Hello,

We supply owners who race a 2.0 litre turbocharged petrol car on track days. They want an exhaust downpipe to replace the stock one with its catalytic converter, so that the turbine breathes out freely. We expect to sell 1,500 a year.

Positions are in mm from the centre of the turbine's outlet face, Z along the flow, axes right-handed. The turbine has a 135 mm flange for a 40° V-band clamp, and a 114 mm spigot with ring gasket that needs a recess 3 mm deep. The mid pipe hangs from the car's floor. Its socket for 80 mm pipe starts at (174, −15, 400), runs along (0.04, −0.10, 0.99), is 70 mm deep and needs 50 mm of overlap. Two M8 engine studs with flange nuts can carry the pipe: one through (39, 29, 265) along (0.32, 0.07, 0.94), one through (75, −82, 238) along (0.48, −0.32, 0.82). Their distance from the pipe varies by up to 6 mm.

The pipe may be 115 mm across, leaving aside the turbine joint, sensors and mounts. We want 6,000 mm² of gas area over the first 250 mm, at least 65 mm clear bore after that, and no sharp-edged step above 1 mm facing the gas. Two M18 × 1.5 oxygen sensors, tightened to 45 N m, need 8 mm of full thread: one within 100 mm of the turbine, the other at least 140 mm further on. Mass: 3.3 kg at most.

Gas reaches 815 °C, and the pipe must be tight at 0.7 bar. The engine rocks up to 5° each way against the mid pipe, 10,000 times in the pipe's life. Road shocks reach 10 g, and a fitter may pull 150 N along a stud before its nut is on. It should survive 1,000 heat cycles without cracking.

Our shop cuts, bends, presses, machines, welds and polishes metal; suppliers offer castings, forgings, coatings and exhaust fittings.

Regards

## Design

**What the car asks of the pipe**

The outlet must run within 6.5° of the turbine's axis, but about 175 mm to one side. One end is fixed to the engine and the other to the floor. The loads are:

- Pressure on the turbine joint: 0.07 MPa × π/4 × 114.4² = 720 N.
- Road shock: 2.96 kg × 10 × 9.81 = 290 N, or 145 N per stud if shared equally.
- A fitter's pull of 150 N along one stud.
- Sensor torque of 45 N m.
- Heat. The upper stud is 265 mm downstream. At a wall temperature of about 600 °C (an estimate), growth is up to 265 × 18×10⁻⁶ × 580 = 2.8 mm, less what the engine itself grows.

**1. Two opposed bends reach the offset**

The pipe turns 39° away from the turbine's axis, runs straight, then turns 37° almost straight back. The second bend is clocked 10° out of the first one's plane, to meet the mid pipe.

**2. The moving joint goes after the engine mounts**

A joint near the turbine would have engine-held metal on both sides and would absorb no rocking. So the rigid duct is held by the turbine and both studs, and a flex section follows it, in line with the mid pipe. A ball joint would also take the angle, but its sliding seal is hard to keep tight at 0.7 bar. A welded bellows has no sliding seal.

**3. A 100 mm duct gives the gas area**

An 80 mm tube throughout would match the mid pipe, but with a 1.5 mm wall its 77 mm bore gives only 4,660 mm². An 89 mm tube gives 5,810 mm², still short. A 100 × 1.5 mm tube gives 7,390 mm² and fits the 115 mm space.

The material is stainless steel 304, which resists scaling under repeated heating to about 870 °C. Pressure hardly loads it: 0.07 × 48.5 / 1.5 = 2.3 MPa.

**4. The first bend needs a thicker wall**

The elbow is one mandrel bend of 115 mm centre-line radius. A 150 mm radius would take 102 mm of centre line for the same angle, against 78 mm. At this tight radius the outside thins to about t × 115/165. A 1.5 mm wall would end near 1.05 mm; 2.5 mm ends near 1.74 mm and also resists wrinkling inside. The cost is 0.2 kg. The same wall in the body would add another 0.45 kg and break the mass limit, so the body stays at 1.5 mm.

**5. The second bend also narrows the duct**

Only 58 mm, measured along the body's axis, separates the body from the mouth of the flex. The largest 37° bend that fits there has a 97 mm radius, below one tube diameter, and leaves no length for a cone. So this bend is formed from 1.5 mm sheet in two halves, split on the plane of the bend. It has a 76 mm radius and narrows from 100 to 87 mm. A shoulder then steps down to a 79.5 mm spigot, which enters the flex by 7.3 mm. The shoulder seats in the cuff's 80.3 mm mouth and centres it.

**6. The turbine joint centres the pipe and keeps the bore smooth**

The flange is 135 mm across, with a 7.5 mm rim and a back sloped at 20°, half the clamp's angle. Its recess is 114.4 mm by 3 mm, which leaves 0.4 mm on the spigot for weld shrinkage. The elbow sits in a 3 mm counterbore behind. The flange's bore tapers from 97 to 95 mm; left straight at 97 mm, it would present a 1 mm ledge at the elbow, before any error in centring.

**7. The flex section is bought whole**

It is 88 mm long, with a two-ply bellows (2 × 0.2 mm, nine corrugations 6 mm deep), an interlocked liner and a knitted cover. It is specified for 6° each way. Over its 72 mm free length that bows the bellows by about 72 × 0.105 / 8 = 0.94 mm, inside the 1.5 mm gap to the liner.

**8. Slotted plates reach the studs**

Two 4 mm plates stand on the body, leaning 20° towards the turbine so that each lies square to its stud. Their slots are 10 × 26 mm. An M8 stud can move 9 mm either way along the slot and 1 mm across it. The fitter's pull on the upper plate gives 150 × 61.5 / (32 × 4²/6) = 108 MPa at the middle of its foot, and about 120 MPa on the lever to the far corner. Cold proof stress is about 205 MPa.

**9. Sensor bungs carry the thread**

The tube wall is too thin for 8 mm of thread. Each bung is 27 mm across and stands 11 mm high, with 9.3 mm of thread below its countersunk seat. A fillet of about 2.5 mm takes the torque at about 20 MPa.

**Making 1,500 a year**

This volume pays for simple press tools, but not for progressive, forging or casting dies.

- Flange: turned from hollow bar; face, recess and rim in one chucking, so that they run true.
- Elbow: bent over a ball mandrel with a wiper die, cut off square, ends sized.
- Body and outlet pipe: sawn from stock tube, which asks for plain round sections.
- Outlet bend: laser-cut blanks, drawn, restruck and trimmed; each half opens towards the press.
- Bungs: turned from bar, the foot milled to the tube's curve, tapped after welding.
- Brackets: laser cut from one plate thickness and tumbled.
- Bought: flex section and ER308L filler rod. Clamps, gasket, nuts and sensors stay with the car.

**Assembly on one welding fixture**

1. Clamp the flange to a dummy flange that draws heat away. Seat and weld the elbow.
2. Add the body and weld the girth seam, purged with argon.
3. Weld the two halves of the outlet bend together, then to the body. Dress these seams flush.
4. Weld on both bungs. Drill each port through its bung, tap bung and wall together, and blow out the chips.
5. Pin the brackets by their slots and weld their feet.
6. Push the flex onto the spigot and weld it. Fit the outlet pipe to the socket's floor and weld it.
7. Cool on the fixture, check the flange face and leak test.

**Check against the brief**

| Target | Verdict |
|---|---|
| Turbine joint | Met: 135 mm flange, 20° back, 114.4 × 3 mm recess |
| Mid pipe, 50 mm overlap in a 70 mm socket | Met: about 60 mm |
| Studs, 6 mm variation towards the pipe | Met: 9 mm each way; only 1 mm across the slot |
| 115 mm across | Met: 103 mm at the flex cover |
| 6,000 mm² for 250 mm | Met: about 7,090 mm² or more for 285 mm |
| 65 mm clear bore | Met: 76.5 mm in the spigot |
| Sharp steps up to 1 mm | Met within the pipe by the sizes: 0.4 mm if the elbow sits fully off centre. The step at the turbine depends on its bore, still to be confirmed. The outlet bend's shoulder narrows the bore by 3.75 mm a side, but as a rounded slope |
| Sensor positions | Met: 63 mm from the turbine, then 166 mm further on |
| 8 mm thread, 45 N m | Met: 9.3 mm, about 20 MPa in the weld |
| 3.3 kg | Met: 2.96 kg |
| 815 °C | Met by the duct material; the supplier must confirm the flex, and bracket feet are below |
| 0.7 bar | To be tested on each pipe |
| 5° each way | Met in bending: 6°. The bellows hardly twists, so the rocking must not turn the pipe about its own axis. The buyer has yet to say which axis the engine rocks about; if it does turn the pipe, a joint that can twist must be added |
| 10,000 movements | To be tested; the supplier must confirm the life hot |
| 150 N fitter's pull | Met cold by the plates: about 130 MPa with the stud 6 mm further out; the tube wall under their feet is to be tested |
| 10 g shocks | If both studs share the load equally, cold stress is no higher than under the fitter's pull. Not shown hot: the same sum gives up to about 126 MPa, while the proof stress of 304 falls to about 90 MPa at 550 °C. The changed mounts must be sized for hot feet, then tested hot |
| 1,000 heat cycles | Not met: on rigid studs the bracket feet yield in every full cycle. To be tested once their mounts are changed as below |

The bracket feet are the weak spot. The slots give nothing along the studs, so the plates must bend as the duct grows. On rigid studs the elastic stress is estimated at 400 to 470 MPa, or about 1,000 MPa if the nuts also keep the plates from tilting, and the feet would yield in every full heat cycle. With plain plates clamped hard, their life depends on how far the engine's stud holder gives, which is no basis for 1,000 cycles. The model below still has these mounts: before release, they must be changed to let the plates tilt and move at least 4 mm along the studs (a wall as hot as the gas would grow 265 × 18×10⁻⁶ × 795 = 3.8 mm), yet hold against the 10 g shocks, and the pipe must pass the heat-cycle test. That test must use the real holder.

The elbow is the other risk. Its radius is only 1.15 diameters, so the first bends need a trial for wrinkles.

design.py (build123d, millimetres) builds the pieces and their assembly, and ends with product, the parts list, where each made piece names the folder of its shop programs. Its other words: bodies: what moves as one, the first standing still; joins: how the copies of a body hold; joints: a tree, each at 0 in the pose drawn; flexible: thin and springy; order: each copy with the way it comes from, and how far; show: about six seconds of the product at work; stands: false if it is held, hung or bolted down; mounted: what a wall, door or bench holds; flexes: a piece that bends as the hinge; part_of: the larger machine; yearly: how many are made in a year; spec: the ratings, loads, sizes and flows of such a product; turn: leaves its place by turning; tolerances: datums, sizes and fits that matter, by piece.

FILE: design.py
from math import acos, cos, degrees, pi, radians, sin, sqrt, tan

from build123d import *


# Duct. A clock angle runs round the body from +x toward +z.
MATERIAL = "stainless steel 304"
TUBE_D = 100
WALL, ROOT_GAP = 1.5, 0.14
TUBE_R = TUBE_D / 2
AXIS_HEIGHT = 83.1
ELBOW_R, ELBOW_ANGLE, ELBOW_CLOCK = 115, 39, 40
ELBOW_LEAD, ELBOW_TAIL = 0.5, 6
ELBOW_WALL = 2.5  # thicker than the body, against wrinkles inside so tight a bend and thinning outside it
BODY_L = 188
REDUCER_LEAD, REDUCER_R, REDUCER_ANGLE, REDUCER_CLOCK = 7, 76, 37, 30
REDUCER_DS = (TUBE_D, 98, 94, 90.5, 88, 87)  # at its mouth, and at even steps round the bend
SPIGOT_D, SPIGOT_L, SHOULDER_R = 79.5, 5, 7  # it enters the flex until its shoulder seats and centres in the cuff's mouth
OUTLET_D, OUTLET_L = 80, 87  # slip joint for an 80 mm mid pipe

# Flange for a 40 degree V-band clamp
FLANGE_D, FLANGE_H, RIM_H, BACK_SLOPE, NECK_D, EDGE_BREAK = 135, 15, 7.5, 20, 108, 0.5
SOCKET_D, SOCKET_DEPTH = TUBE_D + 0.8, 3
INLET_D, ELBOW_BORE = 97, TUBE_D - 2 * ELBOW_WALL  # the bore tapers from the one to the other
GASKET_D, GASKET_DEPTH = 114.4, 3  # seat of the turbine's 114 spigot and ring gasket, with room for the weld's shrinkage

# Bungs for M18 x 1.5 oxygen sensors
THREAD_D, THREAD_PITCH = 18, 1.5
BUNG_D, BUNG_H, MOUTH_D, MOUTH_ANGLE = 27, 11, 24, 120
SADDLE_H = 2  # the foot is hollowed to the tube's curve
FRONT_PORT_ANGLE, FRONT_PORT_TURN = 25, 17  # along the elbow, and round it from the outside of the bend
REAR_PORT_AT, REAR_PORT_CLOCK = 132, 19

# Brackets, slotted for the engine's M8 studs and flange nuts
PLATE, CORNER_R, SLOT_L, SLOT_FROM_TIP = 4, 5, 26, 22.5
SLOT_W = 10
BRACKET_LEAN, BRACKET_TWIST = 20, -4
UPPER_L, UPPER_W, UPPER_AT, UPPER_CLOCK, UPPER_SWING = 84, 32, 164, 62.5, 13.5
LOWER_L, LOWER_W, LOWER_AT, LOWER_CLOCK, LOWER_SWING = 76, 28, 162, -15, 1

# Flex section, bought as one unit
FLEX_L, CUFF_D, COVER_D = 88, 85, 101
SWAY, TWIST = [-6, 6], [-0.2, 0.2]  # degrees that it bends and winds up
COLLAR_D, COLLAR_L, COLLAR_NECK, COLLAR_R = 97, 11, 2, 5.5
HOOPS, HOOP_PITCH, HOOP_W, HOOP_H, STRANDS, STRAND_W = 9, 7.5, 3, 1.8, 44, 4
HOOPS_AT = [FLEX_L / 2 + HOOP_PITCH * (k - (HOOPS - 1) / 2) for k in range(HOOPS)]
COLLAR_T, FOIL, CUFF_BORE, CUFF_L = 1, 0.5, OUTLET_D + 0.3, 8
ROOT_D, CREST_D, FOLD_R, LINER_BORE = 81, 93, 1.2, OUTLET_D - 2 * WALL
BELLOWS_T = 0.4  # two plies of 0.2

# TIG beads: a row of overlapping drops, whose centres lie sunk in the pieces that they join
RIPPLE, DROP_R, FOOT_DROP_R = 2.5, 5, 7
SEAM_SINK, FILLET_SINK, BUNG_SINK, FOOT_SINK = 4.4, 1.6, 2.2, 3.2


def bent(radius, angle):
    """The section that lies so far round a bend which starts along Z and turns toward X."""
    return Pos(radius, 0, 0) * Rot(0, angle, 0) * Pos(-radius, 0, 0)


def on_tube(along, clock):
    """A place on a tube's skin, with X pointing out of it."""
    return Pos(0, 0, along) * Rot(0, 0, -clock) * Pos(TUBE_R, 0, 0)


# Places on the elbow and on the body
ELBOW_END = Pos(0, 0, ELBOW_LEAD) * bent(ELBOW_R, ELBOW_ANGLE) * Pos(0, 0, ELBOW_TAIL)
FRONT_PORT = Pos(0, 0, ELBOW_LEAD) * bent(ELBOW_R, FRONT_PORT_ANGLE) * on_tube(0, 180 - FRONT_PORT_TURN) * Rot(0, 90, 0)
REAR_PORT = on_tube(REAR_PORT_AT, REAR_PORT_CLOCK) * Rot(0, 90, 0)
UPPER_FOOT = on_tube(UPPER_AT, UPPER_CLOCK) * Rot(BRACKET_TWIST, BRACKET_LEAN, UPPER_SWING)
LOWER_FOOT = on_tube(LOWER_AT, LOWER_CLOCK) * Rot(BRACKET_TWIST, BRACKET_LEAN, LOWER_SWING)

# Places on the reducer
STEPS = len(REDUCER_DS) - 2
STATIONS = [Pos(), *[Pos(0, 0, REDUCER_LEAD) * bent(REDUCER_R, REDUCER_ANGLE * k / STEPS) for k in range(STEPS + 1)]]
SHOULDER_ANGLE = degrees(acos(1 - (REDUCER_DS[-1] - SPIGOT_D) / 4 / SHOULDER_R))
SHOULDER_L = 2 * SHOULDER_R * sin(radians(SHOULDER_ANGLE))
SHOULDER_SEAT = SHOULDER_L - sqrt(SHOULDER_R**2 - (SHOULDER_R - (CUFF_BORE - SPIGOT_D) / 2) ** 2)

# Places in the product
BODY = Pos(0, 0, AXIS_HEIGHT) * Rot(-90, 0, 0)
ELBOW = BODY * Rot(0, 0, 180 - ELBOW_CLOCK) * ELBOW_END.inverse()
FLANGE = ELBOW * Pos(0, 0, SOCKET_DEPTH - FLANGE_H)
REDUCER = BODY * Pos(0, 0, BODY_L) * Rot(0, 0, -REDUCER_CLOCK)
FLEX = REDUCER * STATIONS[-1] * Pos(0, 0, SHOULDER_SEAT)
FLEX_END = FLEX * Pos(0, 0, FLEX_L)
OUTLET = FLEX_END * Pos(0, 0, -CUFF_L)
SLOPE_TOP = RIM_H + (FLANGE_D - NECK_D) / 2 * tan(radians(BACK_SLOPE))


def make_flange():
    with BuildPart() as flange:
        with BuildSketch(Plane.XZ):
            Polygon((INLET_D / 2, 0), (FLANGE_D / 2, 0), (FLANGE_D / 2, RIM_H), (NECK_D / 2, SLOPE_TOP), (NECK_D / 2, FLANGE_H),
                    (ELBOW_BORE / 2, FLANGE_H), (ELBOW_BORE / 2, FLANGE_H - SOCKET_DEPTH), (INLET_D / 2, GASKET_DEPTH), align=None)
        revolve(axis=Axis.Z)
        chamfer(flange.faces().sort_by(Axis.Z)[0].outer_wire().edges(), EDGE_BREAK)
        with Locations((0, 0, FLANGE_H)):
            Hole(SOCKET_D / 2, SOCKET_DEPTH)
        with BuildSketch():
            Circle(GASKET_D / 2)
        extrude(amount=GASKET_DEPTH, mode=Mode.SUBTRACT)
    return flange.part


def elbow_path():
    with BuildLine(Plane.XZ) as path:
        lead = Line((0, 0), (0, ELBOW_LEAD))
        arc = JernArc(lead @ 1, lead % 1, ELBOW_R, -ELBOW_ANGLE)
        Line(arc @ 1, arc @ 1 + arc % 1 * ELBOW_TAIL)
    return path.wire()


def make_elbow():
    with BuildPart() as elbow:
        with BuildSketch():
            Circle(TUBE_R)
            Circle(ELBOW_BORE / 2, mode=Mode.SUBTRACT)
        sweep(path=elbow_path())
        with Locations(FRONT_PORT):
            Hole(THREAD_D / 2, BUNG_H)
    return elbow.part


def tube(diameter, length):
    with BuildPart() as pipe:
        with BuildSketch():
            Circle(diameter / 2)
            Circle(diameter / 2 - WALL, mode=Mode.SUBTRACT)
        extrude(amount=length)
    return pipe.part


def make_body():
    with BuildPart() as body:
        add(tube(TUBE_D, BODY_L))
        with Locations(REAR_PORT):
            Hole(THREAD_D / 2, BUNG_H)
    return body.part


def make_outlet_pipe():
    return tube(OUTLET_D, OUTLET_L)


def reducer_form(inset, spigot=SPIGOT_L):
    """The reducer filled to its axis: the tapering bend, the shoulder, and the spigot that enters the flex."""
    with BuildPart() as form:
        for place, diameter in zip(STATIONS, REDUCER_DS):
            with BuildSketch(place):
                Circle(diameter / 2 - inset)
        loft()
        with BuildSketch(Plane(STATIONS[-1] * Plane.XZ.location)):
            with BuildLine():
                inward = JernArc((REDUCER_DS[-1] / 2 - inset, 0), (0, 1), SHOULDER_R - inset, SHOULDER_ANGLE)
                outward = JernArc(inward @ 1, inward % 1, SHOULDER_R + inset, -SHOULDER_ANGLE)
                Polyline(outward @ 1, outward @ 1 + (0, spigot), (0, SHOULDER_L + spigot), (0, 0), inward @ 0)
            make_face()
        revolve(axis=Axis(STATIONS[-1]))
    return form.part


def reducer_half(side):
    # two pressed and trimmed halves with their seams dressed flush
    with BuildPart() as half:
        add(reducer_form(0))
        add(reducer_form(WALL), mode=Mode.SUBTRACT)
        split(bisect_by=Plane((0, side * ROOT_GAP / 2, 0), z_dir=(0, side, 0)))
    return half.part


def make_reducer_top():
    return reducer_half(-1)


def make_reducer_bottom():
    return reducer_half(1)


def make_sensor_bung():
    with BuildPart() as bung:
        with BuildSketch(Plane.XY.offset(-SADDLE_H)):
            Circle(BUNG_D / 2)
        extrude(amount=SADDLE_H + BUNG_H)
        chamfer(bung.faces().sort_by(Axis.Z)[-1].edges(), EDGE_BREAK)
        with Locations((0, 0, BUNG_H)):
            CounterSinkHole(THREAD_D / 2, MOUTH_D / 2, counter_sink_angle=MOUTH_ANGLE)
        with BuildSketch(Plane.YZ), Locations((0, -TUBE_R)):
            Circle(TUBE_R)
        extrude(amount=BUNG_D, both=True, mode=Mode.SUBTRACT)
    return bung.part


def saddle(foot, width):
    """Three points of the arc on which a leaning bracket meets the body."""
    way = Plane(foot).x_dir
    a = way.X**2 + way.Y**2

    def skin(y, z):
        p = (foot * Pos(0, y, z)).position
        b = p.X * way.X + p.Y * way.Y
        return (sqrt(b * b - a * (p.X**2 + p.Y**2 - TUBE_R**2)) - b) / a

    return [(max(skin(y, -PLATE / 2), skin(y, PLATE / 2)), y) for y in (-width / 2, 0, width / 2)]


def bracket(foot, length, width):
    arc = saddle(foot, width)
    with BuildPart() as plate:
        with BuildSketch() as outline:
            with BuildLine():
                ThreePointArc(*arc)
                Polyline(arc[0], (length, -width / 2), (length, width / 2), arc[2])
            make_face()
            fillet(outline.vertices().group_by(Axis.X)[-1], CORNER_R)
            with Locations((length - SLOT_FROM_TIP, 0)):
                SlotOverall(SLOT_L, SLOT_W, mode=Mode.SUBTRACT)
        extrude(amount=PLATE / 2, both=True)
    return plate.part


def make_upper_bracket():
    return bracket(UPPER_FOOT, UPPER_L, UPPER_W)


def make_lower_bracket():
    return bracket(LOWER_FOOT, LOWER_L, LOWER_W)


def collar_section(inset, length):
    """Half the section of a flex collar's dome, filled to the axis."""
    with BuildSketch() as section:
        with Locations((0, COLLAR_NECK + inset)):
            Rectangle(COLLAR_D / 2 - inset, length - COLLAR_NECK - inset, align=Align.MIN)
        fillet(section.vertices().group_by(Axis.X)[-1].sort_by(Axis.Y)[0], COLLAR_R - inset)
        with Locations((0, inset)):
            Rectangle(CUFF_D / 2 - inset, length - inset, align=Align.MIN)
    return section.sketch


def make_flex_collar():
    with BuildPart() as collar:
        with BuildSketch(Plane.XZ):
            add(collar_section(0, COLLAR_L))
            add(collar_section(COLLAR_T, COLLAR_L), mode=Mode.SUBTRACT)
            Rectangle(CUFF_BORE / 2, COLLAR_L, align=Align.MIN, mode=Mode.SUBTRACT)
        revolve(axis=Axis.Z)
    return collar.part


def corrugations(grow):
    """Half the section of the bellows, filled to the axis."""
    with BuildSketch() as section:
        with Locations((0, CUFF_L)):
            Rectangle(ROOT_D / 2 + grow, FLEX_L - 2 * CUFF_L, align=Align.MIN)
        with Locations(*[(0, z) for z in HOOPS_AT]):
            Rectangle(CREST_D / 2 + grow, HOOP_PITCH / 2 - BELLOWS_T + 2 * grow, align=(Align.MIN, Align.CENTER))
        roots = section.vertices().filter_by_position(Axis.Y, CUFF_L + 1, FLEX_L - CUFF_L - 1).group_by(Axis.X)[0]
        fillet(roots, FOLD_R + BELLOWS_T - grow)
        fillet(section.vertices().group_by(Axis.X)[-1], FOLD_R + grow)
    return section.sketch


def make_flex_bellows():
    """Bellows, liner and knitted cover: the layers that are welded into the collars."""
    tuck = COLLAR_D / 2 - COLLAR_T - FOIL / 4
    knots = [(COVER_D / 2 - (COVER_D / 2 - tuck) * ((2 * z - FLEX_L) / (FLEX_L - 2 * COLLAR_L)) ** 4, z) for z in HOOPS_AT]
    skin = [(tuck, COLLAR_L), *[(r, z + way * HOOP_W / 2) for r, z in knots for way in (-1, 1)], (tuck, FLEX_L - COLLAR_L)]
    with BuildSketch() as hoops:
        with Locations(*knots):
            Rectangle(HOOP_H, HOOP_W)
        fillet([v for hoop in hoops.faces() for v in hoop.vertices().group_by(Axis.X)[-1]], FOIL)
    with BuildPart() as flex:
        with BuildSketch(Plane.XZ):
            # cuffs, and the cover's ends under the collars
            add(collar_section(COLLAR_T, COLLAR_L))
            add(collar_section(COLLAR_T + FOIL, COLLAR_L), mode=Mode.SUBTRACT)
            Polygon((CUFF_BORE / 2, COLLAR_T), (CUFF_D / 2 - COLLAR_T, COLLAR_T), (CUFF_D / 2 - COLLAR_T, COLLAR_NECK + COLLAR_T),
                    (ROOT_D / 2 + BELLOWS_T, CUFF_L), (CUFF_BORE / 2, CUFF_L), align=None)
            Rectangle(CUFF_BORE / 2, COLLAR_L, align=Align.MIN, mode=Mode.SUBTRACT)
            # the liner's end rings are the floors of the two sockets
            with Locations((LINER_BORE / 2, CUFF_L)):
                Rectangle((ROOT_D - LINER_BORE) / 2, FOIL, align=Align.MIN)
            mirror(about=Plane.ZX.offset(FLEX_L / 2))
            add(corrugations(BELLOWS_T) - corrugations(0))
            # interlocked liner, fast in both cuffs, drawn as a plain sleeve with one of its sliding seams
            with Locations((LINER_BORE / 2, FLEX_L / 2)):
                Rectangle(FOIL, FLEX_L - 2 * CUFF_L, align=(Align.MIN, Align.CENTER))
                Rectangle(FOIL, FOIL, align=(Align.MIN, Align.CENTER), mode=Mode.SUBTRACT)
            add(hoops.sketch)
        revolve(axis=Axis.Z)
    # each bundle of knitted wires is drawn as one strand
    with BuildPart() as strand:
        with BuildSketch(Plane.XZ):
            Polygon(*skin, *[(r - FOIL, z) for r, z in reversed(skin)], align=None)
            add(hoops.sketch, mode=Mode.SUBTRACT)
        extrude(amount=STRAND_W / 2, both=True)
    return flex.part.fuse(*PolarLocations(0, STRANDS, 180 / STRANDS) * strand.part, glue=True)


def bead(drops, radius, *pieces):
    """What stands proud of the welded pieces."""
    with BuildPart() as weld:
        with Locations(*drops):
            Sphere(radius)
        for piece in pieces:
            add(piece, mode=Mode.SUBTRACT)
    return weld.part


def ring(radius, height, sag=lambda x, y: 0):
    """The drops of a bead that runs all round."""
    places = PolarLocations(radius, round(2 * pi * (radius + DROP_R) / RIPPLE))
    return [Pos(0, 0, height - sag(p.position.X, p.position.Y)) * p * Rot(90, 0, 200) for p in places]


def body_form():
    return Solid.make_cylinder(TUBE_R, 2 * BODY_L, Plane.XY.offset(-BODY_L)).rotate(Axis.Z, 180)


def elbow_form():
    return sweep(Circle(TUBE_R), elbow_path())


def bung_bead(port, duct, bend=float("inf")):
    drops = ring(BUNG_D / 2 - FILLET_SINK, -BUNG_SINK, lambda x, y: x * x / 2 / bend + y * y / TUBE_D)
    return bead(drops, DROP_R, port.inverse() * duct, Cylinder(BUNG_D / 2, BUNG_D))


def bracket_bead(foot, width):
    path = ThreePointArc(*[(x - FOOT_SINK, y) for x, y in saddle(foot, width - FOOT_DROP_R)])
    count = round(path.length / RIPPLE)
    drops = [Pos(path @ (k / count)) * Rot(90, 0, 180) for k in range(count + 1)]
    return bead(drops, FOOT_DROP_R, foot.inverse() * body_form(), Box(TUBE_D, width, PLATE))


def cuff_bead(height, pipe):
    collar = revolve(Plane.XZ * collar_section(0, COLLAR_L), Axis.Z)
    return bead(ring(OUTLET_D / 2 - FILLET_SINK, height), DROP_R, collar, pipe)


def make_flange_weld():
    flange = Cylinder(FLANGE_D / 2, FLANGE_H, align=(Align.CENTER, Align.CENTER, Align.MAX))
    return bead(ring(TUBE_R - FILLET_SINK, -FILLET_SINK), DROP_R, flange, Pos(0, 0, -SOCKET_DEPTH) * elbow_form())


def make_girth_weld():
    return bead(ring(TUBE_R - SEAM_SINK, 0), DROP_R, body_form())


def make_flex_weld():
    """One of its two half passes."""
    return split(cuff_bead(-FILLET_SINK, FLEX.inverse() * REDUCER * reducer_form(0)), Plane.ZX)


def make_outlet_weld():
    return cuff_bead(FILLET_SINK, Cylinder(OUTLET_D / 2, OUTLET_L))


def make_front_bung_weld():
    return bung_bead(FRONT_PORT, elbow_form(), ELBOW_R / cos(radians(FRONT_PORT_TURN)) + TUBE_R)


def make_rear_bung_weld():
    return bung_bead(REAR_PORT, body_form())


def make_upper_bracket_weld():
    return bracket_bead(UPPER_FOOT, UPPER_W)


def make_lower_bracket_weld():
    return bracket_bead(LOWER_FOOT, LOWER_W)


if __name__ == "__main__":
    bung, collar, flex_weld = make_sensor_bung(), make_flex_collar(), make_flex_weld()
    assembly = Compound(children=[
        FLANGE * make_flange(),  # Flange-1
        ELBOW * make_elbow(),  # Elbow-1
        BODY * make_body(),  # Body-1
        REDUCER * make_reducer_top(),  # Reducer top-1
        REDUCER * make_reducer_bottom(),  # Reducer bottom-1
        FLEX * collar,  # Flex collar-1
        FLEX * make_flex_bellows(),  # Flex bellows-1
        FLEX_END * Rot(180, 0, 0) * collar,  # Flex collar-2
        OUTLET * make_outlet_pipe(),  # Outlet pipe-1
        ELBOW * FRONT_PORT * bung,  # Sensor bung-1
        BODY * REAR_PORT * bung,  # Sensor bung-2
        BODY * UPPER_FOOT * make_upper_bracket(),  # Upper bracket-1
        BODY * LOWER_FOOT * make_lower_bracket(),  # Lower bracket-1
        FLANGE * Pos(0, 0, FLANGE_H) * make_flange_weld(),  # Flange weld-1
        BODY * make_girth_weld(),  # Girth weld-1
        *[FLEX * turn * flex_weld for turn in PolarLocations(0, 2)],  # Flex weld
        FLEX_END * Rot(180, 0, 0) * make_outlet_weld(),  # Outlet weld-1
        ELBOW * FRONT_PORT * make_front_bung_weld(),  # Front bung weld-1
        BODY * REAR_PORT * make_rear_bung_weld(),  # Rear bung weld-1
        BODY * UPPER_FOOT * make_upper_bracket_weld(),  # Upper bracket weld-1
        BODY * LOWER_FOOT * make_lower_bracket_weld(),  # Lower bracket weld-1
    ])


def point(place, z=0):
    return list((place * Pos(0, 0, z)).position)


def put(way, *copies):
    return [{"put": [copy], "from": list(way), "travel": 200} for copy in copies]


STEEL = {"material": MATERIAL, "finish": "stainless steel"}
MADE = ["Flange", "Elbow", "Body", "Reducer top", "Reducer bottom", "Outlet pipe", "Sensor bung", "Upper bracket", "Lower bracket"]
FLEX_UNIT = f"exhaust flex coupling {OUTLET_D} x {FLEX_L}, two-ply bellows, interlock liner, knitted cover"
REDUCER_HALVES = ("Reducer top-1", "Reducer bottom-1")
# TIG seams whose bead is left standing: the two copies that each joins
BEADS = {"Flange weld-1": ("Flange-1", "Elbow-1"), "Girth weld-1": ("Body-1", "Elbow-1"),
         "Front bung weld-1": ("Sensor bung-1", "Elbow-1"), "Rear bung weld-1": ("Sensor bung-2", "Body-1"),
         "Upper bracket weld-1": ("Upper bracket-1", "Body-1"), "Lower bracket weld-1": ("Lower bracket-1", "Body-1"),
         "Flex weld-1": ("Flex collar-1", "Reducer bottom-1"), "Flex weld-2": ("Flex collar-1", "Reducer top-1"),
         "Outlet weld-1": ("Flex collar-2", "Outlet pipe-1")}
# TIG seams that are dressed flush
FLUSH = [REDUCER_HALVES, *[("Body-1", half) for half in REDUCER_HALVES]]
RECESS_WALL = [GASKET_D / 2, 0, GASKET_DEPTH / 2]

product = {
    "name": "Turbo exhaust downpipe",
    "yearly": 1500,
    "pieces": {**{name: {"folder": name.lower().replace(" ", "_"), **STEEL} for name in MADE},
               "Flex bellows": {"bought": FLEX_UNIT, **STEEL, "flexible": True},
               "Flex collar": {"bought": FLEX_UNIT, **STEEL},
               # only the rod is bought: a bead is no loose piece, the welder lays it in place
               **{copy[:-2]: {"bought": "ER308L TIG filler rod, drawn as the bead it leaves", **STEEL, "finish": "#b8a078 steel"} for copy in BEADS}},
    "bodies": {"duct": ["Body-1"], "tail": ["Flex collar-2", "Outlet pipe-1", "Outlet weld-1"]},
    "joins": [*[[*pair, "weld"] for pair in (*BEADS.values(), *FLUSH)],
              *[[weld, copy, "weld"] for weld, pair in BEADS.items() for copy in pair],
              # the flex comes with its collars squeezed on and seam welded
              ["Flex collar-1", "Flex bellows-1", "weld"], ["Flex collar-2", "Flex bellows-1", "weld"]],
    # the bellows has no pivot: it bends along its whole length, hardly twists, and also gives about 3 mm lengthwise
    "joints": [{"name": "flex", "type": "ball", "on": "duct", "moves": "tail", "at": point(FLEX, FLEX_L / 2),
                "axis": list(Plane(FLEX).z_dir), "range": {"tilt": SWAY, "lean": SWAY, "turn": TWIST}, "flexes": "Flex bellows-1"}],

    # on one welding fixture: a dummy flange chills the flange, cradles clock the bends, and pins hold the bungs and both slots;
    # each bead is laid after the two pieces that it joins
    "order": [{"put": ["Flange-1"]},
              *put(Plane(ELBOW).z_dir, "Elbow-1"),
              {"put": ["Flange weld-1"], "from": list(Plane(BODY).z_dir), "travel": 50,
               "turn": {"at": point(ELBOW * Pos(ELBOW_R, 0, ELBOW_LEAD)), "axis": list(Plane(ELBOW).y_dir), "angle": ELBOW_ANGLE - 2}},
              *put(Plane(BODY).z_dir, "Body-1", "Girth weld-1"),
              {"group": "reducer", "steps": [{"put": ["Reducer bottom-1"]}, *put(-Plane(REDUCER).y_dir, "Reducer top-1")]},
              *put(Plane(BODY).z_dir, "@reducer"),
              # each port is drilled through its welded bung and tapped with it, and the chips are blown out before the flex goes on
              *put(Plane(ELBOW * FRONT_PORT).z_dir, "Sensor bung-1", "Front bung weld-1"),
              *put(Plane(BODY * REAR_PORT).z_dir, "Sensor bung-2", "Rear bung weld-1"),
              *put(Plane(BODY * UPPER_FOOT).x_dir, "Upper bracket-1", "Upper bracket weld-1"),
              *put(Plane(BODY * LOWER_FOOT).x_dir, "Lower bracket-1", "Lower bracket weld-1"),
              {"put": ["Flex collar-1", "Flex bellows-1", "Flex collar-2"], "from": list(Plane(FLEX).z_dir), "travel": 100},
              *put(Plane(FLEX).y_dir, "Flex weld-1"), *put(-Plane(FLEX).y_dir, "Flex weld-2"),
              *put(Plane(FLEX).z_dir, "Outlet pipe-1", "Outlet weld-1")],
    "show": [{"move": {way: angle}, "seconds": 1} for way in ("flex.tilt", "flex.lean") for angle in (*SWAY, 0)],
    "stands": False,
    # held as while it is being fitted; in the car, studs also hold both brackets, which bend as the hot duct grows
    "mounted": ["Flange-1"],
    "part_of": "car exhaust system",
    "tolerances": {"Flange": {"general": "ISO 2768-mK", "datums": [[(FLANGE_D + GASKET_D) / 4, 0, 0], RECESS_WALL],
                              "features": [{"at": RECESS_WALL, "size": "H11"}, {"at": [NECK_D / 2, 0, GASKET_DEPTH], "place": 0.1}]}},
    "spec": {"use": "vehicle, outdoor", "celsius": [-30, 815], "grams": 2960,  # 815 C is the gas; the wall at the brackets reaches about 600
             "loads": [{"in": "Elbow-1", "bar": 0.7}, {"in": "Body-1", "bar": 0.7},
                       # road shocks of 10 g
                       {"on": "Upper bracket-1", "newtons": 150, "way": [0, 0, 1]},
                       {"on": "Lower bracket-1", "newtons": 150, "way": [0, 0, 1]},
                       # the fitter's pull across a cold bracket, before its nut is on
                       {"on": "Upper bracket-1", "newtons": 150, "way": list(Plane(BODY * UPPER_FOOT).z_dir),
                        "at": point(BODY * UPPER_FOOT * Pos(UPPER_L - SLOT_FROM_TIP, SLOT_W))},
                       {"on": "Lower bracket-1", "newtons": 150, "way": list(Plane(BODY * LOWER_FOOT).z_dir),
                        "at": point(BODY * LOWER_FOOT * Pos(LOWER_L - SLOT_FROM_TIP, SLOT_W))}],
             "mates": [["Sensor bung-1", "M18x1.5"], ["Sensor bung-2", "M18x1.5"]],
             "flows": [{"of": "exhaust gas", "bar": 0.7, "in": point(FLANGE, 35), "out": point(OUTLET, OUTLET_L - 30), "bore": 70}]},
}
